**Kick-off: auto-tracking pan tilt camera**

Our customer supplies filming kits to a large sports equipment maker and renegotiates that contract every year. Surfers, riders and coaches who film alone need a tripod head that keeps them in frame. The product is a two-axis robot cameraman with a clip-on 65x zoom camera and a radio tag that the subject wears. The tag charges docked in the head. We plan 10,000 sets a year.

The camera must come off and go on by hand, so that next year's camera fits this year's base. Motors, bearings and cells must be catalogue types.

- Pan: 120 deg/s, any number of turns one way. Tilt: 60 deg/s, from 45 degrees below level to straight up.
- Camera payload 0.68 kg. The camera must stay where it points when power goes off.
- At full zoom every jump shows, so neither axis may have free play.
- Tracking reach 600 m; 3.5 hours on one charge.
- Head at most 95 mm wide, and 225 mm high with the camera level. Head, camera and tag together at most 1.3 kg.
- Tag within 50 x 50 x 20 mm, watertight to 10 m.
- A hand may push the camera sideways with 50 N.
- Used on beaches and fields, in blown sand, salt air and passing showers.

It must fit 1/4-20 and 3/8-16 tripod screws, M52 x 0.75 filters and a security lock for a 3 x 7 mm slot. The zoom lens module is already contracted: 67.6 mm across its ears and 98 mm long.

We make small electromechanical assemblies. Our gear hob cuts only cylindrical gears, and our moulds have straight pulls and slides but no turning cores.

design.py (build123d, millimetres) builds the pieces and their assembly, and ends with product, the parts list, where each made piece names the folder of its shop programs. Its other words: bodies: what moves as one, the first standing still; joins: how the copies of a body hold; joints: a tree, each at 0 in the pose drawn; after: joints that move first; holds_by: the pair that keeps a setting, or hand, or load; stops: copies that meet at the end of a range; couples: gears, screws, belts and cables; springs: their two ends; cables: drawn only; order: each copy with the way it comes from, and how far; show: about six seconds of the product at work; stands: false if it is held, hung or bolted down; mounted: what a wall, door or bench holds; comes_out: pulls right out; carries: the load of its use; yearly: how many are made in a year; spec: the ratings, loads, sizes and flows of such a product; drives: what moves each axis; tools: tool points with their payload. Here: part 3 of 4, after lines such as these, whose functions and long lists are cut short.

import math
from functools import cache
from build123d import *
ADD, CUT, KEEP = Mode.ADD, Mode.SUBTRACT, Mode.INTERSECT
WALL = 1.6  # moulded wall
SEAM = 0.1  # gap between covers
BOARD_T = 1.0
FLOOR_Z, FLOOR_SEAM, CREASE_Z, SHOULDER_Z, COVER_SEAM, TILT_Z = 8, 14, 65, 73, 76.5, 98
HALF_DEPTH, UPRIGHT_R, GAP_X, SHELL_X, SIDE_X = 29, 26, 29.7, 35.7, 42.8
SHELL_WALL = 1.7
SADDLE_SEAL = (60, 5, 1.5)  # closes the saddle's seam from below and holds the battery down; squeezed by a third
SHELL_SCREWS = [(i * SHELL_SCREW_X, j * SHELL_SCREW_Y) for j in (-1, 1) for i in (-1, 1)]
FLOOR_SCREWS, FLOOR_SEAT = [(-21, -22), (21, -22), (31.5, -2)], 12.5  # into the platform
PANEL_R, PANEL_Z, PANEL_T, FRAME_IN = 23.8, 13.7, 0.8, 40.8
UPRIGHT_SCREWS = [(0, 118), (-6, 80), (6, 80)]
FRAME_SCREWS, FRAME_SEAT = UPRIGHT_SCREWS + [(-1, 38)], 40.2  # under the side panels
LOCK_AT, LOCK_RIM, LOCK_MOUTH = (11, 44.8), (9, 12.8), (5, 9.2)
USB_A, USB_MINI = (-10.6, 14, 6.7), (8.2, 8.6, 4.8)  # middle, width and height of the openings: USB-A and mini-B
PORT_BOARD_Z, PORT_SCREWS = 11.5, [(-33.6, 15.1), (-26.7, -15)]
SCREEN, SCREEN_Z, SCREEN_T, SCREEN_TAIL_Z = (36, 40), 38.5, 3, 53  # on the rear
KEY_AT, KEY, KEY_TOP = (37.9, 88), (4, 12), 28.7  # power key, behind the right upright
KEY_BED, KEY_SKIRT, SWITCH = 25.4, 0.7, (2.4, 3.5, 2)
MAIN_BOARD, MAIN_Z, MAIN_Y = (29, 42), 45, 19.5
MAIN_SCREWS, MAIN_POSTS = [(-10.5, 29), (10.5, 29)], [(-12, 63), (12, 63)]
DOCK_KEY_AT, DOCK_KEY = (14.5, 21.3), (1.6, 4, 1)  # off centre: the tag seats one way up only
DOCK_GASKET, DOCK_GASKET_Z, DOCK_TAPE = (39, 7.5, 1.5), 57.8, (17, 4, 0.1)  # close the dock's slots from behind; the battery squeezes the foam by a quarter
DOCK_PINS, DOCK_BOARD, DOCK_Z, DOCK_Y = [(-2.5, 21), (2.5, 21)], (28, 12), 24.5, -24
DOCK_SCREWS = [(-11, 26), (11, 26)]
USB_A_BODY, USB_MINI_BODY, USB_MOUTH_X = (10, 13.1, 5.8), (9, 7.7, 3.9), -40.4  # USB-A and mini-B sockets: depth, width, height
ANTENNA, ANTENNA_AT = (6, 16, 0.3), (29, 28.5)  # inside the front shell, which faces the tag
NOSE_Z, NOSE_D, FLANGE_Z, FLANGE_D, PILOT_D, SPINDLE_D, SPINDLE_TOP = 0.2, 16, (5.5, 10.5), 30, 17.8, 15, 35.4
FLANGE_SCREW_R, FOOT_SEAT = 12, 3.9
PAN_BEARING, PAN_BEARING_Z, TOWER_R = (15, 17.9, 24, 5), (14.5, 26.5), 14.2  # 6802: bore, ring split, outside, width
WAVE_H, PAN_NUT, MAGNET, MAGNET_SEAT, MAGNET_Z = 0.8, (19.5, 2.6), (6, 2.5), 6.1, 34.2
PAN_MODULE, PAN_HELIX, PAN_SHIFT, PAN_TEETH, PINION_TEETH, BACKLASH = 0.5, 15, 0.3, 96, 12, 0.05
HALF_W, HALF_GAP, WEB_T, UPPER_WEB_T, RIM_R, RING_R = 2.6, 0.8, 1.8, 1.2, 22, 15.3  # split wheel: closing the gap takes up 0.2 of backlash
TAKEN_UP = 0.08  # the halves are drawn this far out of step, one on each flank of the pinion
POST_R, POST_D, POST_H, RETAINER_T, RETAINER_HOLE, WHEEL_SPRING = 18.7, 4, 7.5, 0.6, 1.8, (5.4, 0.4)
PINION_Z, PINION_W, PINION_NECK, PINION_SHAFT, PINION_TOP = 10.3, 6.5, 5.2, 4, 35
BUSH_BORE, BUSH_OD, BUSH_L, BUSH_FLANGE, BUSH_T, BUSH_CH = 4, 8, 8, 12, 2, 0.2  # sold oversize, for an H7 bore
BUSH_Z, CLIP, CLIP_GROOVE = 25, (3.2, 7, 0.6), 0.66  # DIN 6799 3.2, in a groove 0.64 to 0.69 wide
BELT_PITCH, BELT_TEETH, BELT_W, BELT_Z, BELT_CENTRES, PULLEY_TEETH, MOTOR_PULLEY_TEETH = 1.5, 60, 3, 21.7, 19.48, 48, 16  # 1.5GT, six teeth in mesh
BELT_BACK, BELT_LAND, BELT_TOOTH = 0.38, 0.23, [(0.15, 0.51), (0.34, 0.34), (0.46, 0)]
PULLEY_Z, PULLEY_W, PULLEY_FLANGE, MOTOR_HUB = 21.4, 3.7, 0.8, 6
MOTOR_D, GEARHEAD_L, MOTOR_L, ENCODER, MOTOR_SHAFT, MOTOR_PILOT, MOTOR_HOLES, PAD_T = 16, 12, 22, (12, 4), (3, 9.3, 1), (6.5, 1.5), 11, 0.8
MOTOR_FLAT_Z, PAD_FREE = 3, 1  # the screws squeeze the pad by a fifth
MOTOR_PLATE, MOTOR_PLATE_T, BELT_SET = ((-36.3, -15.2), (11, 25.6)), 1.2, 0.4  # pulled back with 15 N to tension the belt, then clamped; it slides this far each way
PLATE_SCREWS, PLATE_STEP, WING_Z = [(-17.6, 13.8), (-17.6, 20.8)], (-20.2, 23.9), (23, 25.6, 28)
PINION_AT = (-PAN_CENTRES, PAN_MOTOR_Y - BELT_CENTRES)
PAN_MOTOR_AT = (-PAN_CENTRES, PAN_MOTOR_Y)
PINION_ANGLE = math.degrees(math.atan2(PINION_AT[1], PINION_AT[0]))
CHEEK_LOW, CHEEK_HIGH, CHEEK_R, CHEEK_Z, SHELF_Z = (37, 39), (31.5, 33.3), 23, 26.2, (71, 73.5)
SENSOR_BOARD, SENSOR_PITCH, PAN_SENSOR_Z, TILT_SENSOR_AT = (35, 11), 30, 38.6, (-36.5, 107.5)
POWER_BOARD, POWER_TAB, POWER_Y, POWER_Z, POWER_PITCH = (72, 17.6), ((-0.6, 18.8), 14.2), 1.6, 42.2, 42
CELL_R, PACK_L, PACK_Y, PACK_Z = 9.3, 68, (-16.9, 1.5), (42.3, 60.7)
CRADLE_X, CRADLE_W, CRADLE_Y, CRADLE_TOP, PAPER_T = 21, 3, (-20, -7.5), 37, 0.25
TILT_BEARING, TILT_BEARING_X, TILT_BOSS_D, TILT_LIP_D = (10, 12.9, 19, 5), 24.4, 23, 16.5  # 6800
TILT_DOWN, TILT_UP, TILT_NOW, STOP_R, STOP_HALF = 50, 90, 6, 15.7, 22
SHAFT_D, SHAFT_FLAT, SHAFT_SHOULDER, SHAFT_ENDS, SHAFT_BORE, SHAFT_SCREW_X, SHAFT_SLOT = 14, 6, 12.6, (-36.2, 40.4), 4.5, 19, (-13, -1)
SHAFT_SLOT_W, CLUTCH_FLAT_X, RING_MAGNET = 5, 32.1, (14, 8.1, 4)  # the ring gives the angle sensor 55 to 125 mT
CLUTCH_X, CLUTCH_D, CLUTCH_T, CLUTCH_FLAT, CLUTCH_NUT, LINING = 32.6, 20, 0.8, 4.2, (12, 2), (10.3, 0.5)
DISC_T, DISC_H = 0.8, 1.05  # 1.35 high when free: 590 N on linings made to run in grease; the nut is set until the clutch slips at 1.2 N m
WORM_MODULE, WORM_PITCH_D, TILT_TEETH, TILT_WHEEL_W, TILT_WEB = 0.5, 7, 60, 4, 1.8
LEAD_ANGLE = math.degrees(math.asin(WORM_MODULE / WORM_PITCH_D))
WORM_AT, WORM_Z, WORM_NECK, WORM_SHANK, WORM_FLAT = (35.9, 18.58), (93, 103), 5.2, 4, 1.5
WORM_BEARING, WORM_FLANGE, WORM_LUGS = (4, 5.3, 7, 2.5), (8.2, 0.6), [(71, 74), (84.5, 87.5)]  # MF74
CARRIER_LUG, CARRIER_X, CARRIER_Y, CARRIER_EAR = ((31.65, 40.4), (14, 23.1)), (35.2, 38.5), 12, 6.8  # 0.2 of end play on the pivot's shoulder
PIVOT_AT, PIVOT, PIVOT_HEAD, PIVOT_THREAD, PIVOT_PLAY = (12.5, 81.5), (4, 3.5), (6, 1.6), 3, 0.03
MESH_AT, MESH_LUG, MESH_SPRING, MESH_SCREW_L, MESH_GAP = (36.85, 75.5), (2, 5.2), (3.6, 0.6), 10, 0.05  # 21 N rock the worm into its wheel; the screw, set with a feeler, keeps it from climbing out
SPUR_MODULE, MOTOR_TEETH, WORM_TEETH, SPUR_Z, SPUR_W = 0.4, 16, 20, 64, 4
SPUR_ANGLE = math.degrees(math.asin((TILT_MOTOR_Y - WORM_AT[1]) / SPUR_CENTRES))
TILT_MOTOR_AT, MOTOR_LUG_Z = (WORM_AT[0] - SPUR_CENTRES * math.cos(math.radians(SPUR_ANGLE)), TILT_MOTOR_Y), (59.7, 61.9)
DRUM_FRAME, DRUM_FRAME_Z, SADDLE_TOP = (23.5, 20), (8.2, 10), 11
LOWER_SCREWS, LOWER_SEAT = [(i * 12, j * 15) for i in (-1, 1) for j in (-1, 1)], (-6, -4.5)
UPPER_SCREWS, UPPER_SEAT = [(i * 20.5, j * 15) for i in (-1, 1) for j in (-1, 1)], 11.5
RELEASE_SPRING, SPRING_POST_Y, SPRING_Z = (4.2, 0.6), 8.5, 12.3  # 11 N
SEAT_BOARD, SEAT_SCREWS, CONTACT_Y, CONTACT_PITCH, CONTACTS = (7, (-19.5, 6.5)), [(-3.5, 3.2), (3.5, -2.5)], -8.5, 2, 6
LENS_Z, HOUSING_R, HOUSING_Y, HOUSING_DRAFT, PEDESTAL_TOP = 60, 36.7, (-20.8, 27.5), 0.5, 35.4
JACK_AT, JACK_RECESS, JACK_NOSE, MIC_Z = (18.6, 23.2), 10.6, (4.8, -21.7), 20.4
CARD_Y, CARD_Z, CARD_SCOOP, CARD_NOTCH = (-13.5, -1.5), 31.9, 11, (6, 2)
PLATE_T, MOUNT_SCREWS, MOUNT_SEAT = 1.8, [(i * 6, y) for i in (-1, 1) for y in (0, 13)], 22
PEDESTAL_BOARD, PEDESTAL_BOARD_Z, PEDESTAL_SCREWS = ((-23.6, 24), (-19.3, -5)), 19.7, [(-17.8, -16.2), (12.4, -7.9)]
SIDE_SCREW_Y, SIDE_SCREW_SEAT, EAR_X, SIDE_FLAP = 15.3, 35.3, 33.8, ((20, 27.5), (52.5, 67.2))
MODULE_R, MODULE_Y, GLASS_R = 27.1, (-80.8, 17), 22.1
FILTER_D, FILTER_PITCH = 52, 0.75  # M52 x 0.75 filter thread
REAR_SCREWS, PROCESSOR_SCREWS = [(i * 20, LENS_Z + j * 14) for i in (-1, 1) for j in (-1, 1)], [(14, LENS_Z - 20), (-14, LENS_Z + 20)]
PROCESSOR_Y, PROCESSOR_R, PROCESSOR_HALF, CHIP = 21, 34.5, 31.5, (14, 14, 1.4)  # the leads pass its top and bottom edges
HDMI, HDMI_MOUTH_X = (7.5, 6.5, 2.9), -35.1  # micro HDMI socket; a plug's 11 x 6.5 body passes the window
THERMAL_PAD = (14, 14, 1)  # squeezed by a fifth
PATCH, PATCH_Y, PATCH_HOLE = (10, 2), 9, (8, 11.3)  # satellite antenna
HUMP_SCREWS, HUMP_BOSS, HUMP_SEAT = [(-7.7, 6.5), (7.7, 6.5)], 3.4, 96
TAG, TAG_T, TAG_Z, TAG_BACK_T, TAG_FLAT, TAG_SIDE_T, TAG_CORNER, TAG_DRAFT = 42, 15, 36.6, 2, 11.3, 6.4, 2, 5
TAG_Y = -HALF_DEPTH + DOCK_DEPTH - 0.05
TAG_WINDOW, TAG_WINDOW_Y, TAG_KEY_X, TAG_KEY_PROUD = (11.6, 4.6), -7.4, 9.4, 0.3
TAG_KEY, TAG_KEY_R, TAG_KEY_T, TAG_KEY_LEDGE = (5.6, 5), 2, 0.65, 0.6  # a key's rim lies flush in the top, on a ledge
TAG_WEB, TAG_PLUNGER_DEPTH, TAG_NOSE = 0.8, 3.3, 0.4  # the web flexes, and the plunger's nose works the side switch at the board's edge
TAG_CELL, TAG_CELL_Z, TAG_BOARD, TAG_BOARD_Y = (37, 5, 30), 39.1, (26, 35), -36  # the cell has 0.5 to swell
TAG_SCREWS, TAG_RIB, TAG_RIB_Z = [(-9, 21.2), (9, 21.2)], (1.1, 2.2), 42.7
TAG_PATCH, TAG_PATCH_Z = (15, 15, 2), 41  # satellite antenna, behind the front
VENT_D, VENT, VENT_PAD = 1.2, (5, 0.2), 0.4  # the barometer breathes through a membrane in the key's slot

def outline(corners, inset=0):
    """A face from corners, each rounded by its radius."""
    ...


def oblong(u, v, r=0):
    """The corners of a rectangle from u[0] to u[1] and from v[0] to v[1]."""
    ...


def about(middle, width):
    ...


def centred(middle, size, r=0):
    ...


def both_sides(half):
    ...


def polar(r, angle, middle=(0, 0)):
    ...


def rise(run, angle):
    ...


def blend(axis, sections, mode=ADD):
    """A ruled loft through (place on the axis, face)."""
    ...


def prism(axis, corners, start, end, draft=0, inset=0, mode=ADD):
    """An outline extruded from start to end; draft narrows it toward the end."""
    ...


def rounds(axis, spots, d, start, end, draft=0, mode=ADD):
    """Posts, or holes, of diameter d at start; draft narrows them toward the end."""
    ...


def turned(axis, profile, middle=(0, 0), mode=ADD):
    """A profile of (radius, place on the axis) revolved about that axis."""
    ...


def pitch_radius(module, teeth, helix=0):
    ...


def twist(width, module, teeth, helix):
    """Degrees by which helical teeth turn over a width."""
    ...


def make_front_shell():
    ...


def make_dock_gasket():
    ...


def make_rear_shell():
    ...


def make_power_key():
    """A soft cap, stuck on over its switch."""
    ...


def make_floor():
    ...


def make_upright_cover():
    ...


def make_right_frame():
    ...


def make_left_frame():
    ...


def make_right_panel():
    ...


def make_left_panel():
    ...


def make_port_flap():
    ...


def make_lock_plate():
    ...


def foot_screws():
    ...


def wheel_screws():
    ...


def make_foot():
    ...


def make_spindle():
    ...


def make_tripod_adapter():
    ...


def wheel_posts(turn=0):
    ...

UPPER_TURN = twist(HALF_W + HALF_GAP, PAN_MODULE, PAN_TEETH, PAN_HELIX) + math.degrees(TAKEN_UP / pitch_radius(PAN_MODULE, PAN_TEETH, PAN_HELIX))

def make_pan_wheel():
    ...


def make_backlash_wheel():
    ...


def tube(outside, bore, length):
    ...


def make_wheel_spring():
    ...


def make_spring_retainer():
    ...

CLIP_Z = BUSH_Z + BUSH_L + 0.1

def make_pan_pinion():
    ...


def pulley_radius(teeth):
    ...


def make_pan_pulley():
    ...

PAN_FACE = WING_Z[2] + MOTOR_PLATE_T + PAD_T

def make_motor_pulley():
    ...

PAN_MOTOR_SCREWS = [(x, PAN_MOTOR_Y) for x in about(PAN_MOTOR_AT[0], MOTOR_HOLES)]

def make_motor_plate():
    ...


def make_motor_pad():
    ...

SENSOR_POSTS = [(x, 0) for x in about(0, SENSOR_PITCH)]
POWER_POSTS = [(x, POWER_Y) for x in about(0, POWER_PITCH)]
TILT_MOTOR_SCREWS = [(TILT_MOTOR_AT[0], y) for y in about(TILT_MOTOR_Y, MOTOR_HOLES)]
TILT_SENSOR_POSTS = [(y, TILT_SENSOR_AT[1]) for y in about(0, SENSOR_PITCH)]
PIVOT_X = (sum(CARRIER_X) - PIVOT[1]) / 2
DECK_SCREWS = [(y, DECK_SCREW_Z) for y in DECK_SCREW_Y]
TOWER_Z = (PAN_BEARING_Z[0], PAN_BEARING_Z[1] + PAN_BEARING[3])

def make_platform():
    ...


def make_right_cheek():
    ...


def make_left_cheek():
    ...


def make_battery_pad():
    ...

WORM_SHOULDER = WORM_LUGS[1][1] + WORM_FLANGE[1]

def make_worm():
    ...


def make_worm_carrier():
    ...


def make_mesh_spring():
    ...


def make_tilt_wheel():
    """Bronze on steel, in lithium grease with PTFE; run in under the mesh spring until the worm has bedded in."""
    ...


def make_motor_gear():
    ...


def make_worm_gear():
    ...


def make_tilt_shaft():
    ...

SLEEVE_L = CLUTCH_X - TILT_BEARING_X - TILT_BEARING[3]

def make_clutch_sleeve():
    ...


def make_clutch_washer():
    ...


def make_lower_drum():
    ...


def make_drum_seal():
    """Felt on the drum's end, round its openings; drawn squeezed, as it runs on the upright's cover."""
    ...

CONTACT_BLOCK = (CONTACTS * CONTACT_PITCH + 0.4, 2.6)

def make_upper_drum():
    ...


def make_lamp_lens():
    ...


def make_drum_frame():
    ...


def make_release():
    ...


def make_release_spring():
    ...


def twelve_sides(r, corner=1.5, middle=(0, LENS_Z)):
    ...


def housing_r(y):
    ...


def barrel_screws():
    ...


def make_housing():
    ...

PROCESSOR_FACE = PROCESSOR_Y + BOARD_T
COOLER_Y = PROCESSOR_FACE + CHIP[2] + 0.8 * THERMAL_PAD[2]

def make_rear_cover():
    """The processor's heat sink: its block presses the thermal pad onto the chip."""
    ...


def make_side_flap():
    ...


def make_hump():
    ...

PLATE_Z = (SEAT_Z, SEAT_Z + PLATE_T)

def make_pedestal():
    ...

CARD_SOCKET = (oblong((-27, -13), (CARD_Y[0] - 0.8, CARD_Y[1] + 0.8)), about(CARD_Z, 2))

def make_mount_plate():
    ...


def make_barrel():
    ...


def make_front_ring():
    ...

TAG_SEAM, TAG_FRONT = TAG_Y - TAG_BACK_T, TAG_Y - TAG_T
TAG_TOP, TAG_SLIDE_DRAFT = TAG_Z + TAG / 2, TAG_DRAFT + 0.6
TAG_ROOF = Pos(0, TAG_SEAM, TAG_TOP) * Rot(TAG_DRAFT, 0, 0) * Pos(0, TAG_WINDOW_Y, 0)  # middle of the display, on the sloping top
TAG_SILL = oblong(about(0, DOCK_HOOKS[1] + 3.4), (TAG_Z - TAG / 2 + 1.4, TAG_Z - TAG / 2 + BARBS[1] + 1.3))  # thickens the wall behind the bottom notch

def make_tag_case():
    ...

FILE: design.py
@cache
def make_tag_back():
    with BuildPart() as back:
        prism("Y", centred((0, TAG_Z), (TAG, TAG), TAG_CORNER), TAG_SEAM, TAG_Y, 1)
        chamfer(back.faces().sort_by(Axis.Y)[-1].edges(), 0.5)
        prism("Y", centred((0, TAG_Z), (TAG, TAG), 3), TAG_SEAM, TAG_SEAM - 0.8, inset=WALL + 2 * SEAM)  # locating lip
        prism("Y", centred((0, TAG_Z), (TAG, TAG), 4), TAG_SEAM, TAG_SEAM - 0.8, inset=WALL + SEAM + 1, mode=CUT)
        prism("Y", centred((0, TAG_CELL_Z), (TAG, TAG_CELL[2] + 0.4)), TAG_SEAM, TAG_SEAM - 0.8, mode=CUT)
        prism("Y", TAG_SILL, TAG_SEAM, TAG_SEAM - 0.8, inset=-0.6, mode=CUT)
        rounds("Y", [DOCK_KEY_AT], VENT[0] + 0.4, TAG_SEAM, TAG_SEAM - VENT_PAD)
        prism("Y", centred(DOCK_KEY_AT, DOCK_KEY, 0.5), TAG_Y, TAG_Y - DOCK_KEY[2] - 0.2, 3, -0.5, CUT)
        rounds("Y", [DOCK_KEY_AT], VENT_D, TAG_Y, TAG_SEAM - VENT_PAD, mode=CUT)
        for x, _ in TAG_SCREWS:  # ribs that keep the cell off the screws
            prism("Y", centred((x, TAG_CELL_Z - TAG_CELL[2] / 2 - 0.65), (5, 1.2)), TAG_SEAM, TAG_BOARD_Y, 0.6)
        rounds("Y", DOCK_PINS, 2.5, TAG_Y, TAG_SEAM, mode=CUT)
    return back.part


@cache
def make_tag_key():
    """A membrane of polyurethane TPE, 70 Shore A, bonded on its ledge; water presses the rim tighter."""
    rim, cap = centred((0, 0), TAG_KEY, TAG_KEY_R), TAG_KEY_LEDGE + TAG_WEB
    root, neck = TAG_KEY_PROUD - TAG_KEY_T, TAG_NOSE - TAG_PLUNGER_DEPTH
    with BuildPart() as key:
        prism("Z", rim, -TAG_KEY_T, 0, -TAG_SLIDE_DRAFT, SEAM)
        for foot, mode in ((0, ADD), (-TAG_KEY_T, CUT)):  # the web rises from the rim to the cap
            blend("Z", [(foot, outline(rim, TAG_KEY_LEDGE)), (foot + TAG_KEY_PROUD, outline(rim, cap))], mode)
        blend("Z", [(root, outline(rim, cap)), (neck, outline(rim, cap + rise(root - neck, 1))), (-TAG_PLUNGER_DEPTH, outline(rim, cap + TAG_NOSE))])  # plunger
    return key.part


# ---------------------------------------------------------------- circuit boards, bare
PORT_BOARD = [(-38, -17.8, 1), (-24, -17.8, 1), (-24, -12.3, 1), (-29.5, -5.9, 1), (-32.4, -3.9, 1), (-32.4, 2.9, 1), (-28.3, 4.3, 1), (-26.4, 8.4, 1), (-23.3, 15.4, 1), (-18.4, 21, 1), (-18.4, 26, 1),
              (-27.2, 26, 1), (-27.2, 17.8, 1), (-38, 17.8, 1)]
POWER_CORNERS = centred((0, 0), POWER_BOARD, 1.5)
POWER_CORNERS[3:3] = [(POWER_TAB[0][i], (POWER_BOARD[1] / 2, POWER_TAB[1])[j], 1) for i, j in ((1, 0), (1, 1), (0, 1), (0, 0))]
PROCESSOR_EDGE = 2 * PROCESSOR_R - math.sqrt(3) * PROCESSOR_HALF
PROCESSOR_CORNERS = [(u, v, r) if abs(v) < PROCESSOR_HALF else (math.copysign(PROCESSOR_EDGE, u), math.copysign(PROCESSOR_HALF, v), r) for u, v, r in twelve_sides(PROCESSOR_R, 2, (0, 0))]
PEDESTAL_CORNERS = oblong(*PEDESTAL_BOARD, 1)
PEDESTAL_CORNERS[3:3] = both_sides([(9.7, PEDESTAL_BOARD[1][1], 0.5), (8.3, -6.4, 1)])  # it slides forward from the mount plate's cups
CONTACT_SPOTS = [((k - (CONTACTS - 1) / 2) * CONTACT_PITCH, CONTACT_Y) for k in range(CONTACTS)]
TAG_BOARD_Z = TAG_Z - 0.8
BOARDS = {  # outline, mounting holes and their diameter, seen from the side that carries the parts
    "main": (centred((0, 0), MAIN_BOARD, 1.5), [(x, z - MAIN_Z) for x, z in MAIN_SCREWS], 2.2),
    "power": (POWER_CORNERS, [(x, 0) for x, _ in POWER_POSTS], 2.2),
    "port": (PORT_BOARD, PORT_SCREWS, 1.9),
    "sensor": (centred((0, 0), SENSOR_BOARD, 1.5), SENSOR_POSTS, 2.2),
    "dock": (centred((0, 0), DOCK_BOARD, 1.5), [(-x, z - DOCK_Z) for x, z in DOCK_SCREWS], 1.9),
    "seat": (oblong(about(0, 2 * SEAT_BOARD[0]), SEAT_BOARD[1], 1), [(-x, y) for x, y in SEAT_SCREWS], 1.9),
    "pedestal": (PEDESTAL_CORNERS, PEDESTAL_SCREWS, 1.9),
    "processor": (PROCESSOR_CORNERS, [(x, LENS_Z - z) for x, z in REAR_SCREWS + PROCESSOR_SCREWS], 2.2),
    "tag": (centred((0, 0), TAG_BOARD, 1.5), [(x, z - TAG_BOARD_Z) for x, z in TAG_SCREWS], 1.9)}

PLUGS = {  # where each lead's socket stands on its board; those of the main board are on its back
    "main": {"power": (4.5, 4.5), "seat": (-4.5, 8), "tilt sensor": (-4.5, -1.8), "pan sensor": (-4.5, -9), "screen": (0, -16), "antenna": (9, -9.3)},
    "power": {"pan motor": (-24.4, 6), "battery": (-9.7, 4.3), "port": (4.2, 5.9), "main": (9.1, 11.4), "tilt motor": (23.6, 6), "dock": (32.6, -1.9), "key": (32.6, 4.7)},
    "port": {"power": (-22.8, 23.1)}, "sensor": {"main": (9.1, -1.2)}, "dock": {"power": (-4, -1.2)}, "seat": {"main": (0, -12.6)}, "pedestal": {"processor": (-16.5, -8.3)},
    "processor": {"pedestal": (0, 23), "card": (-13, 23.5), "lens": (0, -24.5), "antenna": (14, -24)}, "tag": {"display": (0, 12), "cell": (5.4, -15), "antenna": (-8.6, 10.9)}}


@cache
def bare_board(name):
    corners, holes, d = BOARDS[name]
    with BuildPart() as board:
        prism("Z", corners, 0, BOARD_T)
        rounds("Z", holes, d, 0, BOARD_T, mode=CUT)
    return board.part


def make_main_board():
    return bare_board("main")


def make_power_board():
    return bare_board("power")


def make_port_board():
    return bare_board("port")


def make_sensor_board():
    return bare_board("sensor")


def make_dock_board():
    return bare_board("dock")


def make_seat_board():
    return bare_board("seat")


def make_pedestal_board():
    return bare_board("pedestal")


def make_processor_board():
    return bare_board("processor")


def make_tag_board():
    return bare_board("tag")


# ---------------------------------------------------------------- bought parts
PAN_HEADS = {1.5: (2.9, 1.25), 1.6: (3.2, 1.3), 2: (4, 1.6), 2.2: (4.2, 1.8), 2.5: (5, 2.1), 3: (5.7, 1.65)}


@cache
def make_screw(d=2, length=6, tapping=False):
    head, high = PAN_HEADS[d]
    tip = (0.1 * d, 0.8 * d) if tapping else (0.38 * d, 0.12 * d)
    with BuildPart() as screw:
        turned("Z", [(0, -length), (tip[0], -length), (d / 2, tip[1] - length), (d / 2, 0), (head / 2, 0), (head / 2, high, 0.6 * high), (0, high)])
        with BuildSketch(Plane.XY.offset(high)):
            if d == 3:
                RegularPolygon(1, 6, major_radius=False)
            else:
                Rectangle(0.55 * head, 0.2 * d)
                Rectangle(0.2 * d, 0.55 * head)
        extrude(amount=-0.55 * high, mode=CUT)
    return screw.part


@cache
def make_countersunk_screw(length=5):
    with BuildPart() as screw:
        turned("Z", [(0, -length), (0.8, -length), (1, 0.2 - length), (1, -1.24), (2.24, 0), (0, 0)])
        with BuildSketch():
            RegularPolygon(0.65, 6, major_radius=False)
        extrude(amount=-0.8, mode=CUT)
    return screw.part


@cache
def make_set_screw():
    with BuildPart() as screw:
        turned("Z", [(0, -MESH_SCREW_L), (0.76, -MESH_SCREW_L), (1, 0.24 - MESH_SCREW_L), (1, 0), (0, 0)])
        with BuildSketch():
            RegularPolygon(0.45, 6, major_radius=False)
        extrude(amount=-1.2, mode=CUT)
    return screw.part


@cache
def make_pivot_screw():
    (d, length), (head, high), tip = PIVOT, PIVOT_HEAD, -PIVOT[1] - PIVOT_THREAD
    r = (d - PIVOT_PLAY) / 2
    with BuildPart() as screw:
        turned("Z", [(0, tip), (1.2, tip), (1.5, tip + 0.3), (1.5, -length), (r, -length), (r, 0), (head / 2, 0), (head / 2, high, 0.3), (0, high)])
        with BuildSketch(Plane.XY.offset(high)):
            RegularPolygon(1, 6, major_radius=False)
        extrude(amount=-1.5, mode=CUT)
    return screw.part


def make_bush():
    with BuildPart() as bush:
        with Locations((0, 0, BUSH_T - BUSH_L)):
            Cylinder(BUSH_OD / 2, BUSH_L, align=(Align.CENTER, Align.CENTER, Align.MIN))
        Cylinder(BUSH_FLANGE / 2, BUSH_T, align=(Align.CENTER, Align.CENTER, Align.MIN))
        Cylinder(BUSH_BORE / 2, 3 * BUSH_L, mode=Mode.SUBTRACT)
        rims = bush.edges().filter_by(GeomType.CIRCLE).group_by(Axis.Z)
        chamfer(rims[0] + rims[-1], BUSH_CH)
    return bush.part


@cache
def inner_ring(bearing):
    bore, split, _, width = bearing
    with BuildPart() as ring:
        turned("Z", [(bore / 2, 0, 0.25), (split / 2, 0), (split / 2, width), (bore / 2, width, 0.25)])
    return ring.part


@cache
def outer_ring(bearing, flange=None):
    """With its balls and shields, which lie back from the faces."""
    _, split, outside, width = bearing
    r, land = split / 2 + 0.1, (split + 2 * outside) / 6
    with BuildPart() as ring:
        turned("Z", [(r, 0.25), (land, 0.25), (land, 0), (outside / 2, 0, 0 if flange else 0.25), (outside / 2, width, 0.25), (land, width), (land, width - 0.25), (r, width - 0.25)])
        if flange:
            turned("Z", oblong((outside / 2, flange[0] / 2), (0, flange[1])))
    return ring.part


@cache
def make_motor_case():
    with BuildPart() as case:
        r, gear, back = MOTOR_D / 2, -GEARHEAD_L, -GEARHEAD_L - MOTOR_L
        turned("Z", [(0, -3), (MOTOR_SHAFT[0] / 2 + 0.02, -3), (MOTOR_SHAFT[0] / 2 + 0.02, MOTOR_PILOT[1]), (MOTOR_PILOT[0] / 2, MOTOR_PILOT[1]), (MOTOR_PILOT[0] / 2, 0), (r, 0), (r, gear),
                     (r - 0.3, gear), (r - 0.3, back, 0.8), (ENCODER[0] / 2, back), (ENCODER[0] / 2, back - ENCODER[1]), (0, back - ENCODER[1])])
        rounds("Z", [(x, 0) for x in about(0, MOTOR_HOLES)], 2, 0, -4.5, mode=CUT)
    return case.part


@cache
def make_motor_shaft():
    d, length, flat = MOTOR_SHAFT
    with BuildPart() as shaft:
        rounds("Z", [(0, 0)], d, -3, length)
        prism("Z", oblong((-d, d), (flat, d)), MOTOR_FLAT_Z, length, mode=CUT)
    return shaft.part


BELT_R = pulley_radius(PULLEY_TEETH), pulley_radius(MOTOR_PULLEY_TEETH)
BELT_LEAN = math.asin((BELT_R[0] - BELT_R[1]) / BELT_CENTRES)
BELT_RUN = BELT_CENTRES * math.cos(BELT_LEAN)

def on_belt(s, h):
    """The point s along the belt, clockwise from the top of the large pulley, and h outside the pitch line."""
    (big, small), a = BELT_R, BELT_LEAN
    wrap = small * (math.pi - 2 * a)
    if s < BELT_RUN:
        return (big + h) * math.sin(a) + s * math.cos(a), (big + h) * math.cos(a) - s * math.sin(a)
    if s < BELT_RUN + wrap:
        return polar(small + h, 90 - math.degrees(a + (s - BELT_RUN) / small), (BELT_CENTRES, 0))
    if s < 2 * BELT_RUN + wrap:
        x, y = on_belt(2 * BELT_RUN + wrap - s, h)
        return x, -y
    return polar(big + h, math.degrees(a - (s - 2 * BELT_RUN - wrap) / big) - 90)


@cache
def make_belt():
    half = [(u, -BELT_LAND - depth) for u, depth in BELT_TOOTH]
    inside = [on_belt((k + 0.5) * BELT_PITCH + u, h + 0.03) for k in range(BELT_TEETH) for u, h in [(-u, h) for u, h in half[::-1]] + half]
    (x1, y1), (x2, y2) = on_belt(0, BELT_BACK), on_belt(BELT_RUN, BELT_BACK)
    with BuildPart() as belt:
        with BuildSketch():
            with BuildLine():
                Line((x1, y1), (x2, y2))
                ThreePointArc((x2, y2), (BELT_CENTRES + BELT_R[1] + BELT_BACK, 0), (x2, -y2))
                Line((x2, -y2), (x1, -y1))
                ThreePointArc((x1, -y1), (-BELT_R[0] - BELT_BACK, 0), (x1, y1))
            make_face()
        extrude(amount=BELT_W, dir=(0, 0, 1))
        prism("Z", inside, 0, BELT_W, mode=CUT)
    return belt.part


@cache
def make_clip():
    with BuildPart() as clip:
        with BuildSketch():
            Circle(CLIP[1] / 2)
            Circle(CLIP[0] / 2, mode=CUT)
            Polygon((0, -1.2), (4, -2.2), (4, 2.2), (0, 1.2), align=None, mode=CUT)
        extrude(amount=CLIP[2])
    return clip.part


@cache
def make_pan_nut():
    with BuildPart() as nut:
        with BuildSketch():
            Circle(PAN_NUT[0] / 2)
            Circle(SPINDLE_D / 2, mode=CUT)
            with PolarLocations(PAN_NUT[0] / 2, 4, 45):
                Rectangle(2, 2.5, mode=CUT)
        extrude(amount=PAN_NUT[1])
    return nut.part


@cache
def make_clutch_nut():
    with BuildPart() as nut:
        with BuildSketch():
            RegularPolygon(CLUTCH_NUT[0] / 2, 6, major_radius=False)
            Circle(TILT_BEARING[0] / 2, mode=CUT)
        extrude(amount=CLUTCH_NUT[1])
    return nut.part


@cache
def make_disc_spring():
    with BuildPart() as disc:
        turned("Z", [(5.1, DISC_H - DISC_T), (CLUTCH_D / 2, 0), (CLUTCH_D / 2, DISC_T), (5.1, DISC_H)])
    return disc.part


@cache
def make_battery():
    (front, rear), (low, high), r = PACK_Y, PACK_Z, CELL_R
    with BuildPart() as pack:
        prism("X", [(front - r, low - r, r), (front + r, low - r, r), (front + r, high - r), (rear + r, high - r, r), (rear + r, high + r, r), (front - r, high + r, r)], *about(0, PACK_L))
    return pack.part


def cell_paper(middle, x, arc):
    """Fish paper on a cell, from one angle to another."""
    with BuildPart() as paper:
        rounds("X", [middle], 2 * (CELL_R + PAPER_T), *x)
        rounds("X", [middle], 2 * CELL_R, *x, mode=CUT)
        prism("X", [middle, *(polar(2 * CELL_R, angle, middle) for angle in arc)], *x, mode=KEEP)
    return paper.part


@cache
def make_battery_shield():
    """Lies on the rear cell, beside the tilt motor's screw."""
    return cell_paper((PACK_Y[1], PACK_Z[1]), about(TILT_MOTOR_AT[0] - 1, 10), (-25, 40))


@cache
def make_battery_liner():
    """Lies under the lower cell, in both cradles and over the spindle's nut."""
    return cell_paper((PACK_Y[0], PACK_Z[0]), about(0, 50), (-120, -25))


@cache
def make_harness_tape():
    """Holds both leads of the left upright to the cheek, so that the twist stays in the shaft."""
    foot, crown, t = -CHEEK_LOW[1], 0.05 - FRAME_IN, 0.12
    with BuildPart() as tape:
        prism("Z", [(foot, -9), (foot, -3), (crown + t, -2), (crown + t, 3), (foot, 4), (foot, 10), (foot - t, 10), (foot - t, 4.1), (crown, 3.1), (crown, -2.1), (foot - t, -3.1), (foot - t, -9)], 61, 70)
    return tape.part


@cache
def block(*size, r=0):
    with BuildPart() as piece:
        prism("Z", centred((0, 0), size, r), 0, size[2])
    return piece.part


@cache
def make_socket(depth=10, width=13.1, height=5.8):
    """A shielded socket that stands on z = 0, its mouth at x = 0 facing -x."""
    with BuildPart() as socket:
        prism("X", oblong(about(0, width), (0, height), 0.6), 0, depth)
        prism("X", oblong(about(0, width), (0, height), 0.6), 0, depth - 2, inset=0.35, mode=CUT)
        prism("X", oblong(about(0, width - 2.2), (0.5 * height, 0.78 * height)), 0.6, depth - 2)
    return socket.part


@cache
def make_power_switch():
    with BuildPart() as switch:
        prism("Z", centred((0, 0), SWITCH, 0.3), 0, SWITCH[2] - 0.6)
        rounds("Z", [(0, 0)], 1.6, SWITCH[2] - 0.6, SWITCH[2])
    return switch.part


@cache
def make_dock_pin():  # all spring pins are drawn pushed in by 0.8, as they work
    reach = DOCK_Y - TAG_Y
    with BuildPart() as pin:
        turned("Z", [(0, 0), (1, 0), (1, reach - 1), (0.5, reach - 1), (0.5, reach, 0.4), (0, reach)])
    return pin.part


@cache
def make_tag_contact():
    with BuildPart() as pin:
        turned("Z", [(0, 0), (1.23, 0), (1.23, TAG_BACK_T), (0.8, TAG_BACK_T), (0.8, TAG_Y - TAG_BOARD_Y), (0, TAG_Y - TAG_BOARD_Y)])
    return pin.part


@cache
def make_seat_contacts():
    with BuildPart() as contacts:
        prism("Z", centred((0, CONTACT_Y), CONTACT_BLOCK), DRUM_FRAME_Z[1] + BOARD_T, PLATE_Z[1] - 0.5)
        rounds("Z", CONTACT_SPOTS, 1, PLATE_Z[1] - 0.5, PEDESTAL_BOARD_Z)
    return contacts.part


JACK_Y = (-19.8, -10)


@cache
def make_jack():
    with BuildPart() as jack:
        prism("Y", centred(JACK_AT, (6, 5), 0.4), *JACK_Y)
        rounds("Y", [JACK_AT], JACK_NOSE[0], JACK_Y[0], JACK_NOSE[1])
        rounds("Y", [JACK_AT], 2.6, JACK_NOSE[1], JACK_Y[1] - 1, mode=CUT)  # 2.5 mm jack
    return jack.part


@cache
def make_card_socket():
    with BuildPart() as socket:
        prism("Z", CARD_SOCKET[0], *CARD_SOCKET[1])
        prism("X", oblong(about(sum(CARD_Y) / 2, 11.2), about(CARD_Z, 1.1)), -28, -14, mode=CUT)  # microSD
    return socket.part


@cache
def make_zoom_module():
    (front, back), middle, thread = MODULE_Y, (0, LENS_Z), FILTER_D / 2
    with BuildPart() as module:
        turned("Y", [(0, back), (MODULE_R, back), (MODULE_R, front), (thread, front), (thread, front + 3.5), (GLASS_R + 0.8, front + 4.4), (GLASS_R, front + 4.4), (GLASS_R, front + 9),
                     (GLASS_R - 0.8, front + 9), (GLASS_R - 0.8, front + 11.5), (GLASS_R - 1.6, front + 11.5), (GLASS_R - 1.6, front + 14), (GLASS_R - 2.4, front + 14), (GLASS_R - 2.4, front + 16.5),
                     (10, front + 15), (10, front + 18), (7.5, front + 20), (5.2, front + 20), (5.2, front + 26), (0, front + 26)], middle)
        for side in (-1, 1):  # ears, feet, posts and the zoom and focus motors
            prism("X", centred((SIDE_SCREW_Y - 1, LENS_Z), (7, 6), 1), side * (MODULE_R - 2), side * EAR_X)
            rounds("X", [(SIDE_SCREW_Y, LENS_Z)], 1.6, side * EAR_X, side * (EAR_X - 5), mode=CUT)
            rounds("Y", [polar(MODULE_R, 90 + side * 45, middle)], 10, -12, 14)
        for spot in MOUNT_SCREWS:
            foot = LENS_Z - housing_r(spot[1]) + WALL
            rounds("Z", [spot], 5.6, foot, LENS_Z - MODULE_R + 3)
            rounds("Z", [spot], 2.5, foot, foot + 7, mode=CUT)
        rounds("Y", REAR_SCREWS + PROCESSOR_SCREWS, 4.4, back, PROCESSOR_Y)
        rounds("Y", REAR_SCREWS + PROCESSOR_SCREWS, 2, PROCESSOR_Y, PROCESSOR_Y - 5, mode=CUT)
    return module.part


@cache
def glass(r, edge, crown):
    """A plano-convex lens that stands on z = 0."""
    with BuildPart() as lens:
        with BuildSketch(Plane.XZ):
            with BuildLine():
                Polyline((0, edge + crown), (0, 0), (r, 0), (r, edge))
                TangentArc((0, edge + crown), (r, edge), tangent=(1, 0))
            make_face()
        revolve(axis=Axis.Z)
    return lens.part


# ---------------------------------------------------------------- assembly
X, Y, Z = Vector(1, 0, 0), Vector(0, 1, 0), Vector(0, 0, 1)
HERE = Location()
HEAD = Pos(0, 0, TILT_Z) * Rot(-TILT_NOW, 0, 0)
SPINDLE = Rot(0, 0, PINION_ANGLE)  # a tooth of the pan wheel points at the pinion
UP, BACK, ROOF = Vector(0, *polar(1, 90 - TILT_NOW)), Vector(0, *polar(1, -TILT_NOW)), Vector(0, *polar(1, 90 + TAG_DRAFT))


def facing(way, *point):
    """Puts a piece's z along way at a point."""
    return Location(Plane(point, x_dir=Y if abs(way.X) else X, z_dir=way))


def on_head(*point):
    return tuple((HEAD * Pos(*point)).position)


PINION_TURN = PINION_ANGLE + 180 + 180 / PINION_TEETH - twist(FLANGE_Z[1] - PINION_Z, PAN_MODULE, PINION_TEETH, -PAN_HELIX)
PINION_TURN -= math.degrees(TAKEN_UP / 2 / pitch_radius(PAN_MODULE, PINION_TEETH, PAN_HELIX))
PULLEY_TURN = 180 - math.degrees(BELT_LEAN - BELT_PITCH / 2 / BELT_R[0])
MOTOR_TURN = 180 - math.degrees(BELT_LEAN + (12.5 * BELT_PITCH - BELT_RUN) / BELT_R[1])
MOTOR_GEAR_TURN = 180 / MOTOR_TEETH - SPUR_ANGLE * (1 + WORM_TEETH / MOTOR_TEETH)
TILT_FACE, PLATE_TOP = MOTOR_LUG_Z[0] - PAD_T, WING_Z[2] + MOTOR_PLATE_T
PAN_MOTOR, TILT_MOTOR = Pos(*PAN_MOTOR_AT, PAN_FACE), Pos(*TILT_MOTOR_AT, TILT_FACE) * Rot(0, 0, 90)
WHEEL_X = CLUTCH_X + CLUTCH_T + LINING[1]
DISC_X = WHEEL_X + TILT_WEB + LINING[1] + CLUTCH_T
UPPER_Z, RETAINER_Z, NUT_Z = FLANGE_Z[1] + HALF_W + HALF_GAP, FLANGE_Z[1] + POST_H, TOWER_Z[1] + WAVE_H
PORT_TOP, SEAT_TOP, PEDESTAL_BOARD_TOP = PORT_BOARD_Z + BOARD_T, DRUM_FRAME_Z[1] + BOARD_T, PEDESTAL_BOARD_Z + BOARD_T
PAN_BEARINGS = [Pos(0, 0, z) for z in PAN_BEARING_Z]
TILT_BEARINGS = [facing(X * side, side * TILT_BEARING_X, 0, TILT_Z) for side in (1, -1)]
WORM_BEARINGS = [facing(Z, *WORM_AT, WORM_LUGS[0][0] - WORM_FLANGE[1]), facing(-Z, *WORM_AT, WORM_SHOULDER)]
SHELL_IN = SHELL_WALL - HALF_DEPTH

if __name__ == "__main__":
    assembly = Compound(children=[
        SPINDLE * make_foot(),  # Foot-1
        SPINDLE * make_spindle(),  # Spindle-1
        Pos(0, 0, NOSE_Z) * make_tripod_adapter(),  # Tripod adapter-1
        *[SPINDLE * facing(-Z, *s, FOOT_SEAT) * make_screw(2, 6) for s in foot_screws()],  # Foot screw
        SPINDLE * Pos(0, 0, FLANGE_Z[1]) * make_pan_wheel(),  # Pan wheel-1
        *[SPINDLE * Pos(*s, FLANGE_Z[1] + WEB_T) * make_screw(2, 6) for s in wheel_screws()],  # Wheel screw
        SPINDLE * Pos(0, 0, UPPER_Z) * Rot(0, 0, UPPER_TURN) * make_backlash_wheel(),  # Backlash wheel-1
        *[SPINDLE * Pos(*s, UPPER_Z + UPPER_WEB_T) * make_wheel_spring() for s in wheel_posts()],  # Wheel spring
        SPINDLE * Pos(0, 0, RETAINER_Z) * make_spring_retainer(),  # Spring retainer-1
        *[SPINDLE * Pos(*s, RETAINER_Z + RETAINER_T) * make_screw(1.5, 5, True) for s in wheel_posts()],  # Retainer screw
        *[place * inner_ring(PAN_BEARING) for place in PAN_BEARINGS],  # Pan bearing inner
        *[place * outer_ring(PAN_BEARING) for place in PAN_BEARINGS],  # Pan bearing outer
        Pos(0, 0, TOWER_Z[1]) * tube(19.5, SPINDLE_D + 0.3, WAVE_H),  # Wave washer-1
        Pos(0, 0, NUT_Z) * make_pan_nut(),  # Spindle nut-1
        Pos(0, 0, MAGNET_Z) * tube(MAGNET[0], 0, MAGNET[1]),  # Pan magnet-1
        HERE * make_platform(),  # Platform-1
        facing(-Z, *PINION_AT, BUSH_Z + BUSH_T) * make_bush(),  # Pinion bush-1
        Pos(*PINION_AT, PINION_Z) * Rot(0, 0, PINION_TURN) * make_pan_pinion(),  # Pan pinion-1
        Pos(*PINION_AT, PULLEY_Z) * Rot(0, 0, PULLEY_TURN) * make_pan_pulley(),  # Pan pulley-1
        Pos(*PINION_AT, CLIP_Z) * Rot(0, 0, 90) * make_clip(),  # Pinion clip-1
        Pos(*PINION_AT, BELT_Z) * Rot(0, 0, 90) * make_belt(),  # Belt-1
        Pos(*PAN_MOTOR_AT, PULLEY_Z) * Rot(0, 0, MOTOR_TURN) * make_motor_pulley(),  # Motor pulley-1
        PAN_MOTOR * Rot(0, 180, 0) * make_motor_case(),  # Gear motor-1
        TILT_MOTOR * make_motor_case(),  # Gear motor-2
        PAN_MOTOR * Rot(0, 0, MOTOR_TURN) * Rot(0, 180, 0) * make_motor_shaft(),  # Gear motor shaft-1
        Pos(*TILT_MOTOR_AT, TILT_FACE) * Rot(0, 0, MOTOR_GEAR_TURN) * make_motor_shaft(),  # Gear motor shaft-2
        Pos(0, 0, WING_Z[2]) * make_motor_plate(),  # Motor plate-1
        *[Pos(*s, PLATE_TOP) * make_screw(2, 5) for s in PLATE_SCREWS],  # Plate screw
        Pos(*PAN_MOTOR_AT, PLATE_TOP) * make_motor_pad(),  # Motor pad-1
        TILT_MOTOR * make_motor_pad(),  # Motor pad-2
        *[facing(-Z, *s, WING_Z[2]) * make_screw(2, 6) for s in PAN_MOTOR_SCREWS],  # Motor screw
        *[Pos(*s, MOTOR_LUG_Z[1] + 0.02) * make_screw(2, 6) for s in TILT_MOTOR_SCREWS],  # Motor screw
        facing(-Z, 0, 0, PAN_SENSOR_Z + BOARD_T) * make_sensor_board(),  # Sensor board-1
        facing(X, TILT_SENSOR_AT[0] - BOARD_T, 0, TILT_SENSOR_AT[1]) * make_sensor_board(),  # Sensor board-2
        *[Pos(*s, PAN_SENSOR_Z + BOARD_T) * make_screw(2, 5) for s in SENSOR_POSTS],  # Board screw
        *[Pos(*s, POWER_Z + BOARD_T) * make_screw(2, 5) for s in POWER_POSTS],  # Board screw
        *[facing(-X, TILT_SENSOR_AT[0] - BOARD_T, *s) * make_screw(2, 5) for s in TILT_SENSOR_POSTS],  # Board screw
        Pos(0, POWER_Y, POWER_Z) * make_power_board(),  # Power board-1
        HERE * make_right_cheek(),  # Right cheek-1
        HERE * make_left_cheek(),  # Left cheek-1
        *[facing(X * side, side * CHEEK_LOW[1], *s) * make_screw(3, 6) for side in (1, -1) for s in DECK_SCREWS],  # Cheek screw
        HERE * make_battery(),  # Battery-1
        HERE * make_battery_shield(),  # Battery shield-1
        HERE * make_battery_liner(),  # Battery liner-1
        Pos(0, 0, PACK_Z[1] + CELL_R) * block(*SADDLE_SEAL),  # Saddle seal-1
        *[facing(X, x, 0, 0) * make_battery_pad() for x in (PACK_L / 2 - 0.5, -CHEEK_LOW[0] - 0.5)],  # Battery pad
        *[place * inner_ring(TILT_BEARING) for place in TILT_BEARINGS],  # Tilt bearing inner
        *[place * outer_ring(TILT_BEARING) for place in TILT_BEARINGS],  # Tilt bearing outer
        *[place * inner_ring(WORM_BEARING) for place in WORM_BEARINGS],  # Worm bearing inner
        *[place * outer_ring(WORM_BEARING, WORM_FLANGE) for place in WORM_BEARINGS],  # Worm bearing outer
        HERE * make_worm_carrier(),  # Worm carrier-1
        facing(X, PIVOT_X + PIVOT[1], *PIVOT_AT) * make_pivot_screw(),  # Pivot screw-1
        facing(Y, MESH_AT[0], MESH_LUG[1], MESH_AT[1]) * make_mesh_spring(),  # Mesh spring-1
        facing(-Y, MESH_AT[0], CARRIER_Y - MESH_GAP - MESH_SCREW_L, MESH_AT[1]) * make_set_screw(),  # Mesh screw-1
        Pos(*WORM_AT, 0) * Rot(0, 0, -90) * make_worm(),  # Worm-1
        Pos(*WORM_AT, SPUR_Z) * Rot(0, 0, 180) * make_worm_gear(),  # Worm gear-1
        Pos(*TILT_MOTOR_AT, SPUR_Z) * Rot(0, 0, MOTOR_GEAR_TURN) * make_motor_gear(),  # Motor gear-1
        HEAD * make_tilt_shaft(),  # Tilt shaft-1
        HEAD * facing(X, CLUTCH_X - SLEEVE_L, 0, 0) * make_clutch_sleeve(),  # Clutch sleeve-1
        *[HEAD * facing(X, x, 0, 0) * make_clutch_washer() for x in (CLUTCH_X, DISC_X - CLUTCH_T)],  # Clutch washer
        *[HEAD * facing(X, x, 0, 0) * tube(CLUTCH_D, *LINING) for x in (WHEEL_X - LINING[1], WHEEL_X + TILT_WEB)],  # Clutch lining
        facing(X, WHEEL_X, 0, TILT_Z) * Rot(0, 0, -twist(WORM_AT[0] - WHEEL_X, WORM_MODULE, TILT_TEETH, LEAD_ANGLE)) * make_tilt_wheel(),  # Tilt wheel-1
        HEAD * facing(X, DISC_X, 0, 0) * make_disc_spring(),  # Clutch spring-1
        HEAD * facing(X, DISC_X + DISC_H, 0, 0) * make_clutch_nut(),  # Clutch nut-1
        HEAD * facing(X, SHAFT_ENDS[0], 0, 0) * tube(*RING_MAGNET),  # Tilt magnet-1
        HERE * make_harness_tape(),  # Harness tape-1
        HERE * make_upright_cover(),  # Upright cover-1
        Rot(0, 0, 180) * make_upright_cover(),  # Upright cover-2
        *[facing(-X * side, side * GAP_X, *s) * make_countersunk_screw() for side in (1, -1) for s in UPRIGHT_SCREWS],  # Cover screw
        HERE * make_front_shell(),  # Front shell-1
        facing(Y, 0, SHELL_IN, DOCK_GASKET_Z) * make_dock_gasket(),  # Dock gasket-1
        facing(Y, 0, SHELL_IN, FLOOR_SEAM + SEAM + DOCK_TAPE[1] / 2) * block(*DOCK_TAPE),  # Dock tape-1
        facing(Y, ANTENNA_AT[0], SHELL_IN, ANTENNA_AT[1]) * block(*ANTENNA),  # Antenna-1
        facing(Y, 0, DOCK_Y, DOCK_Z) * Rot(0, 0, 180) * make_dock_board(),  # Dock board-1
        *[facing(-Y, x, DOCK_Y, z) * make_dock_pin() for x, z in DOCK_PINS],  # Dock pin
        *[facing(Y, x, DOCK_Y + BOARD_T, z) * make_screw(1.5, 4, True) for x, z in DOCK_SCREWS],  # Small board screw
        HERE * make_rear_shell(),  # Rear shell-1
        facing(Y, 0, HALF_DEPTH - SCREEN_T, SCREEN_Z) * block(*SCREEN, SCREEN_T, r=1),  # Touchscreen-1
        HERE * make_power_key(),  # Power key-1
        facing(-Y, 0, MAIN_Y + BOARD_T, MAIN_Z) * make_main_board(),  # Main board-1
        facing(Y, KEY_AT[0], KEY_BED, KEY_AT[1]) * make_power_switch(),  # Power switch-1
        *[facing(Y, x, MAIN_Y + BOARD_T, z) * make_screw(2, 5) for x, z in MAIN_SCREWS],  # Main board screw
        HERE * make_floor(),  # Floor-1
        Pos(0, 0, PORT_BOARD_Z) * make_port_board(),  # Port board-1
        Pos(USB_MOUTH_X, USB_A[0], PORT_TOP) * make_socket(*USB_A_BODY),  # USB socket-1
        Pos(USB_MOUTH_X, USB_MINI[0], PORT_TOP) * make_socket(*USB_MINI_BODY),  # Charging socket-1
        *[Pos(*s, PORT_TOP) * make_screw(1.5, 4, True) for s in PORT_SCREWS],  # Small board screw
        *[facing(-Z, *s, FLOOR_SEAT) * make_screw(2, 6) for s in FLOOR_SCREWS],  # Floor screw
        *[facing(-Z, *s, FLOOR_SEAT) * make_screw(2.2, 6.5, True) for s in SHELL_SCREWS],  # Shell screw
        facing(X, -FRAME_IN, *LOCK_AT) * make_lock_plate(),  # Lock plate-1
        HERE * make_right_frame(),  # Right frame-1
        HERE * make_left_frame(),  # Left frame-1
        *[facing(X * side, side * FRAME_SEAT, *s) * make_screw(2, 5) for side in (1, -1) for s in FRAME_SCREWS],  # Frame screw
        facing(X, SIDE_X - PANEL_T, 0, 0) * make_right_panel(),  # Right panel-1
        facing(X, -SIDE_X, 0, 0) * make_left_panel(),  # Left panel-1
        HERE * make_port_flap(),  # Port flap-1
        HEAD * make_drum_frame(),  # Drum frame-1
        *[HEAD * Pos(x, 0, SADDLE_TOP) * make_screw(3, 8) for x in about(0, 2 * SHAFT_SCREW_X)],  # Shaft screw
        HEAD * make_lower_drum(),  # Lower drum-1
        *[HEAD * Pos(*s, LOWER_SEAT[1]) * make_screw(2.2, 6.5, True) for s in LOWER_SCREWS],  # Drum screw
        HEAD * facing(-Z, 0, 0, SEAT_TOP) * Rot(0, 0, 180) * make_seat_board(),  # Seat board-1
        HEAD * make_seat_contacts(),  # Seat contacts-1
        *[HEAD * Pos(*s, SEAT_TOP) * make_screw(1.5, 4, True) for s in SEAT_SCREWS],  # Small board screw
        HEAD * make_lamp_lens(),  # Lamp lens-1
        HEAD * make_release(),  # Release-1
        HEAD * facing(Y, 0, SPRING_POST_Y, SPRING_Z) * make_release_spring(),  # Release spring-1
        HEAD * make_upper_drum(),  # Upper drum-1
        *[HEAD * Rot(0, 0, turn) * make_drum_seal() for turn in (0, 180)],  # Drum seal
        *[HEAD * Pos(*s, UPPER_SEAT) * make_screw(2.2, 6.5, True) for s in UPPER_SCREWS],  # Drum screw
        HEAD * make_housing(),  # Housing-1
        HEAD * make_barrel(),  # Barrel-1
        *[HEAD * facing(Y, x, HOUSING_Y[0] + WALL, z) * make_screw(2.2, 6.5, True) for x, z in barrel_screws()],  # Barrel screw
        HEAD * Pos(0, 0, LENS_Z) * make_front_ring(),  # Front ring-1
        HEAD * make_zoom_module(),  # Zoom module-1
        HEAD * facing(-Y, 0, MODULE_Y[0] + 9, LENS_Z) * glass(GLASS_R, 3.6, 3.2),  # Front lens-1
        HEAD * facing(-Y, 0, MODULE_Y[0] + 26, LENS_Z) * glass(5.2, 5, 1.5),  # Inner lens-1
        *[HEAD * facing(X * side, side * SIDE_SCREW_SEAT, SIDE_SCREW_Y, LENS_Z) * make_screw(1.6, 5) for side in (1, -1)],  # Side screw
        HEAD * facing(Y, 0, PROCESSOR_Y, LENS_Z) * make_processor_board(),  # Processor board-1
        HEAD * facing(Y, 0, PROCESSOR_FACE, LENS_Z) * block(*CHIP),  # Video processor-1
        HEAD * Pos(HDMI_MOUTH_X, PROCESSOR_FACE, LENS_Z) * Rot(-90, 0, 0) * make_socket(*HDMI),  # HDMI socket-1
        *[HEAD * facing(Y, x, PROCESSOR_FACE, z) * make_screw(2, 5) for x, z in PROCESSOR_SCREWS],  # Processor screw
        HEAD * facing(-Y, 0, COOLER_Y, LENS_Z) * block(*THERMAL_PAD),  # Thermal pad-1
        HEAD * make_rear_cover(),  # Rear cover-1
        *[HEAD * facing(Y, x, HOUSING_Y[1] - 1.8, z) * make_screw(2, 8) for x, z in REAR_SCREWS],  # Rear screw
        HEAD * make_side_flap(),  # Side flap-1
        HEAD * Pos(0, PATCH_Y, LENS_Z + housing_r(PATCH_Y)) * Rot(HOUSING_DRAFT, 0, 0) * block(PATCH[0], PATCH[0] - 2, PATCH[1]),  # Satellite antenna-1
        HEAD * make_hump(),  # Hump-1
        *[HEAD * facing(-Z, x, y, LENS_Z + housing_r(y) - WALL) * make_screw(1.5, 5, True) for x, y in HUMP_SCREWS],  # Hump screw
        HEAD * make_pedestal(),  # Pedestal-1
        HEAD * make_mount_plate(),  # Mount plate-1
        HEAD * Pos(0, 0, PEDESTAL_BOARD_Z) * make_pedestal_board(),  # Pedestal board-1
        HEAD * make_jack(),  # Jack-1
        HEAD * make_card_socket(),  # Card socket-1
        *[HEAD * Pos(*s, PEDESTAL_BOARD_TOP) * make_screw(1.5, 4, True) for s in PEDESTAL_SCREWS],  # Small board screw
        *[HEAD * facing(-Z, *s, MOUNT_SEAT) * make_screw(2.5, 8) for s in MOUNT_SCREWS],  # Mount screw
        HERE * make_tag_case(),  # Tag case-1
        HERE * make_tag_back(),  # Tag back-1
        facing(-Y, DOCK_KEY_AT[0], TAG_SEAM - VENT_PAD, DOCK_KEY_AT[1]) * tube(VENT[0], 0, VENT[1]),  # Tag vent-1
        facing(Y, 0, TAG_FRONT + WALL, TAG_PATCH_Z) * block(*TAG_PATCH, r=1),  # Tag antenna-1
        TAG_ROOF * Pos(0, 0, -2) * block(*TAG_WINDOW, 2, r=0.5),  # Tag display-1
        *[TAG_ROOF * Pos(x, 0, 0) * make_tag_key() for x in about(0, 2 * TAG_KEY_X)],  # Tag key
        facing(-Y, 0, TAG_BOARD_Y, TAG_BOARD_Z) * make_tag_board(),  # Tag board-1

        *[facing(Y, x, TAG_BOARD_Y, z) * make_screw(1.5, 4, True) for x, z in TAG_SCREWS],  # Tag screw
        Pos(0, TAG_BOARD_Y + TAG_CELL[1] / 2, TAG_CELL_Z - TAG_CELL[2] / 2) * block(*TAG_CELL, r=2.2),  # Tag cell-1
        *[facing(-Y, x, TAG_Y, z) * make_tag_contact() for x, z in DOCK_PINS],  # Tag contact
    ])


# ---------------------------------------------------------------- product
BLACK, ORANGE = "#26282c plastic", "#ff6a13 plastic"
MADE = [
    ("PC-ABS", BLACK, ["Floor", "Front shell", "Rear shell", "Upright cover", "Lower drum", "Upper drum", "Pedestal", "Housing", "Hump", "Barrel"]),
    ("PC-ABS", ORANGE, ["Right frame", "Left frame"]),
    ("PC", "#4a4b4d plastic", ["Right panel", "Left panel"]),
    ("PC", "#131417 plastic", ["Tag case", "Tag back"]),
    ("PC", "clear", ["Lamp lens"]),
    ("PA6-GF30", "#222224 plastic", ["Foot", "Drum frame", "Mount plate"]),
    ("PBT-GF30", "#d9d3c2 plastic", ["Pan wheel", "Backlash wheel", "Motor pulley"]),
    ("acetal (POM)", "#f0eee6 plastic", ["Pan pulley"]),
    ("acetal (POM)", BLACK, ["Release"]),
    ("TPE", "#2c2d30 rubber", ["Port flap", "Side flap", "Power key"]),
    ("TPE", "#1b1c1e rubber", ["Tag key"]),
    ("rubber NBR", "black rubber", ["Motor pad"]),
    ("foam", "dark grey foam", ["Battery pad", "Dock gasket"]),
    ("aluminium A380", "aluminium", ["Platform", "Right cheek", "Left cheek", "Worm carrier"]),
    ("aluminium A380", "#26282c paint", ["Rear cover"]),
    ("aluminium 6061-T6", "#2b2d31 anodised aluminium", ["Front ring"]),
    ("stainless steel 303", "stainless steel", ["Spindle", "Tilt shaft", "Pan pinion", "Worm", "Clutch sleeve"]),
    ("stainless steel 304", "stainless steel", ["Spring retainer", "Clutch washer", "Motor plate"]),
    ("zinc", "black paint", ["Lock plate"]),
    ("spring steel", "steel", ["Wheel spring", "Release spring", "Mesh spring"]),
    ("brass C360", "brass", ["Tripod adapter", "Motor gear", "Worm gear"]),
    ("phosphor bronze", "bronze", ["Tilt wheel"]),
    ("FR4", "green", ["Main board", "Power board", "Port board", "Sensor board", "Dock board", "Seat board", "Pedestal board", "Processor board", "Tag board"])]
# Machine screws come with a locking patch; those that sit in rubber or plastic are driven to a set torque.
SCREWS = {"ISO7045 M2x6": ["Foot screw", "Wheel screw", "Motor screw", "Floor screw"], "ISO7045 M2x5": ["Board screw", "Frame screw", "Plate screw", "Main board screw", "Processor screw"],
          "ISO7045 M2x8": ["Rear screw"], "ISO7045 M1.6x5": ["Side screw"], "ISO7045 M2.5x8": ["Mount screw"], "ISO7380 M3x6": ["Cheek screw"], "ISO7380 M3x8": ["Shaft screw"],
          "ISO10642 M2x5": ["Cover screw"], "ISO4026 M2x10": ["Mesh screw"], "TAPPING 1.5x5": ["Retainer screw", "Hump screw"], "TAPPING 1.5x4": ["Small board screw", "Tag screw"],
          "TAPPING 2.2x6.5": ["Shell screw", "Drum screw", "Barrel screw"]}
MOTOR = "planetary gear motor 16 mm, 5 V, 750 rpm, 0.025 N m, 0.8 A, with encoder"
ZOOM = "65x zoom lens module with 12.4 MP sensor, zoom and focus motors"
WORM_BALL_BEARING = "flanged ball bearing MF74, 4 x 7 x 2.5"


def thread(d, pitch, start, end, male=False):
    return {"male": male, "d": d, "pitch": pitch, "from": list(start), "to": list(end)}


def bought(name, finish, material, grams, **more):
    return {"bought": name, "finish": finish, "material": material, "grams": grams, **more}


PIECES = {name: {"folder": name.lower().replace(" ", "_"), "material": material, "finish": finish} for material, finish, names in MADE for name in names}
PIECES |= {name: {"bought": size, "finish": "blackened steel"} for size, names in SCREWS.items() for name in names}
PIECES |= {
    "Pan bearing inner": {"bought": "BEARING 6802"}, "Pan bearing outer": {"bought": "BEARING 6802"},
    "Tilt bearing inner": {"bought": "BEARING 6800"}, "Tilt bearing outer": {"bought": "BEARING 6800"},
    "Worm bearing inner": bought(WORM_BALL_BEARING, "steel", "steel", 0.1), "Worm bearing outer": bought(WORM_BALL_BEARING, "steel", "steel", 0.3),
    "Pinion clip": {"bought": "DIN6799 3.2"}, "Pan magnet": bought("disc magnet 6 x 2.5, magnetised across, neodymium", "nickel", "neodymium", 0.5),
    "Tilt magnet": bought("ring magnet 14 x 8.1 x 4, magnetised across, neodymium", "nickel", "neodymium", 3.1),
    "Pinion bush": bought("flanged sintered bush 4 x 8 x 8, flange 12 x 2", "bronze", "sintered bronze SINT-A50, oil-soaked", 2.82),
    "Pivot screw": bought("low-head shoulder screw 4 x 3.5, M3, with locking patch", "stainless steel", "stainless steel", 0.8, threads=[thread(3, 0.5, (0, 0, -PIVOT[1]), (0, 0, -PIVOT[1] - PIVOT_THREAD), True)]),
    "Clutch lining": bought("friction washer 20 x 10.3 x 0.5, paper-based wet lining, friction 0.13 in oil or grease", "#6b4f33 plastic", "friction paper", 0.12),
    "Wave washer": bought("wave spring washer 15.3 x 19.5 x 0.25, free height 1.6, 35 N", "steel", "spring steel", 0.3, flexible=True),
    "Spindle nut": bought("slotted round lock nut M15x1, 19.5 wide, 2.6 thick, with locking patch", "steel", "steel", 2.3, threads=[thread(SPINDLE_D, 1, (0, 0, 0), (0, 0, PAN_NUT[1]))]),
    "Clutch spring": bought("disc spring DIN 2093 B, 20 x 10.2 x 0.8, 748 N", "blackened steel", "spring steel", 1.5, flexible=True),
    "Clutch nut": bought("thin panel nut M10x0.75, hexagon 12, 2 thick, with locking patch", "nickel", "brass", 0.8, threads=[thread(TILT_BEARING[0], 0.75, (0, 0, 0), (0, 0, CLUTCH_NUT[1]))]),
    "Belt": bought("timing belt round-tooth 1.5 mm, 3 wide, endless, 90 long, 60 teeth", "black rubber", "rubber", 0.4),
    "Gear motor": bought(MOTOR, "steel", "steel", 36, threads=[thread(2, 0.4, (x, 0, 0), (x, 0, -4.5)) for x in about(0, MOTOR_HOLES)]),
    "Gear motor shaft": bought(MOTOR, "steel", "steel", 0.6),
    "Battery": bought("lithium-ion battery pack, three 18650 cells in parallel, 3.7 V, 7800 mAh, 10 A, with PTC fuse, protection and thermistor", "#202226 plastic", "lithium-ion cells", 146),
    "Battery shield": bought("self-adhesive fish paper insulator 10 x 10 x 0.25", "#5c7a66 plastic", "paper", 0.03),
    "Battery liner": bought("self-adhesive fish paper insulator 50 x 16 x 0.25", "#5c7a66 plastic", "paper", 0.2),
    "Saddle seal": bought("self-adhesive closed-cell foam sealing tape 5 wide, 1.5 thick", "dark grey foam", "foam", 0.06),
    "Drum seal": bought("self-adhesive soft wool felt seal, die-cut, 37 x 34.4, 1.2 thick, greased on its running face", "dark grey foam", "felt", 0.15),
    "Dock tape": bought("polyester sealing tape 4 wide, 0.1 thick", "black plastic", "PET", 0.01),
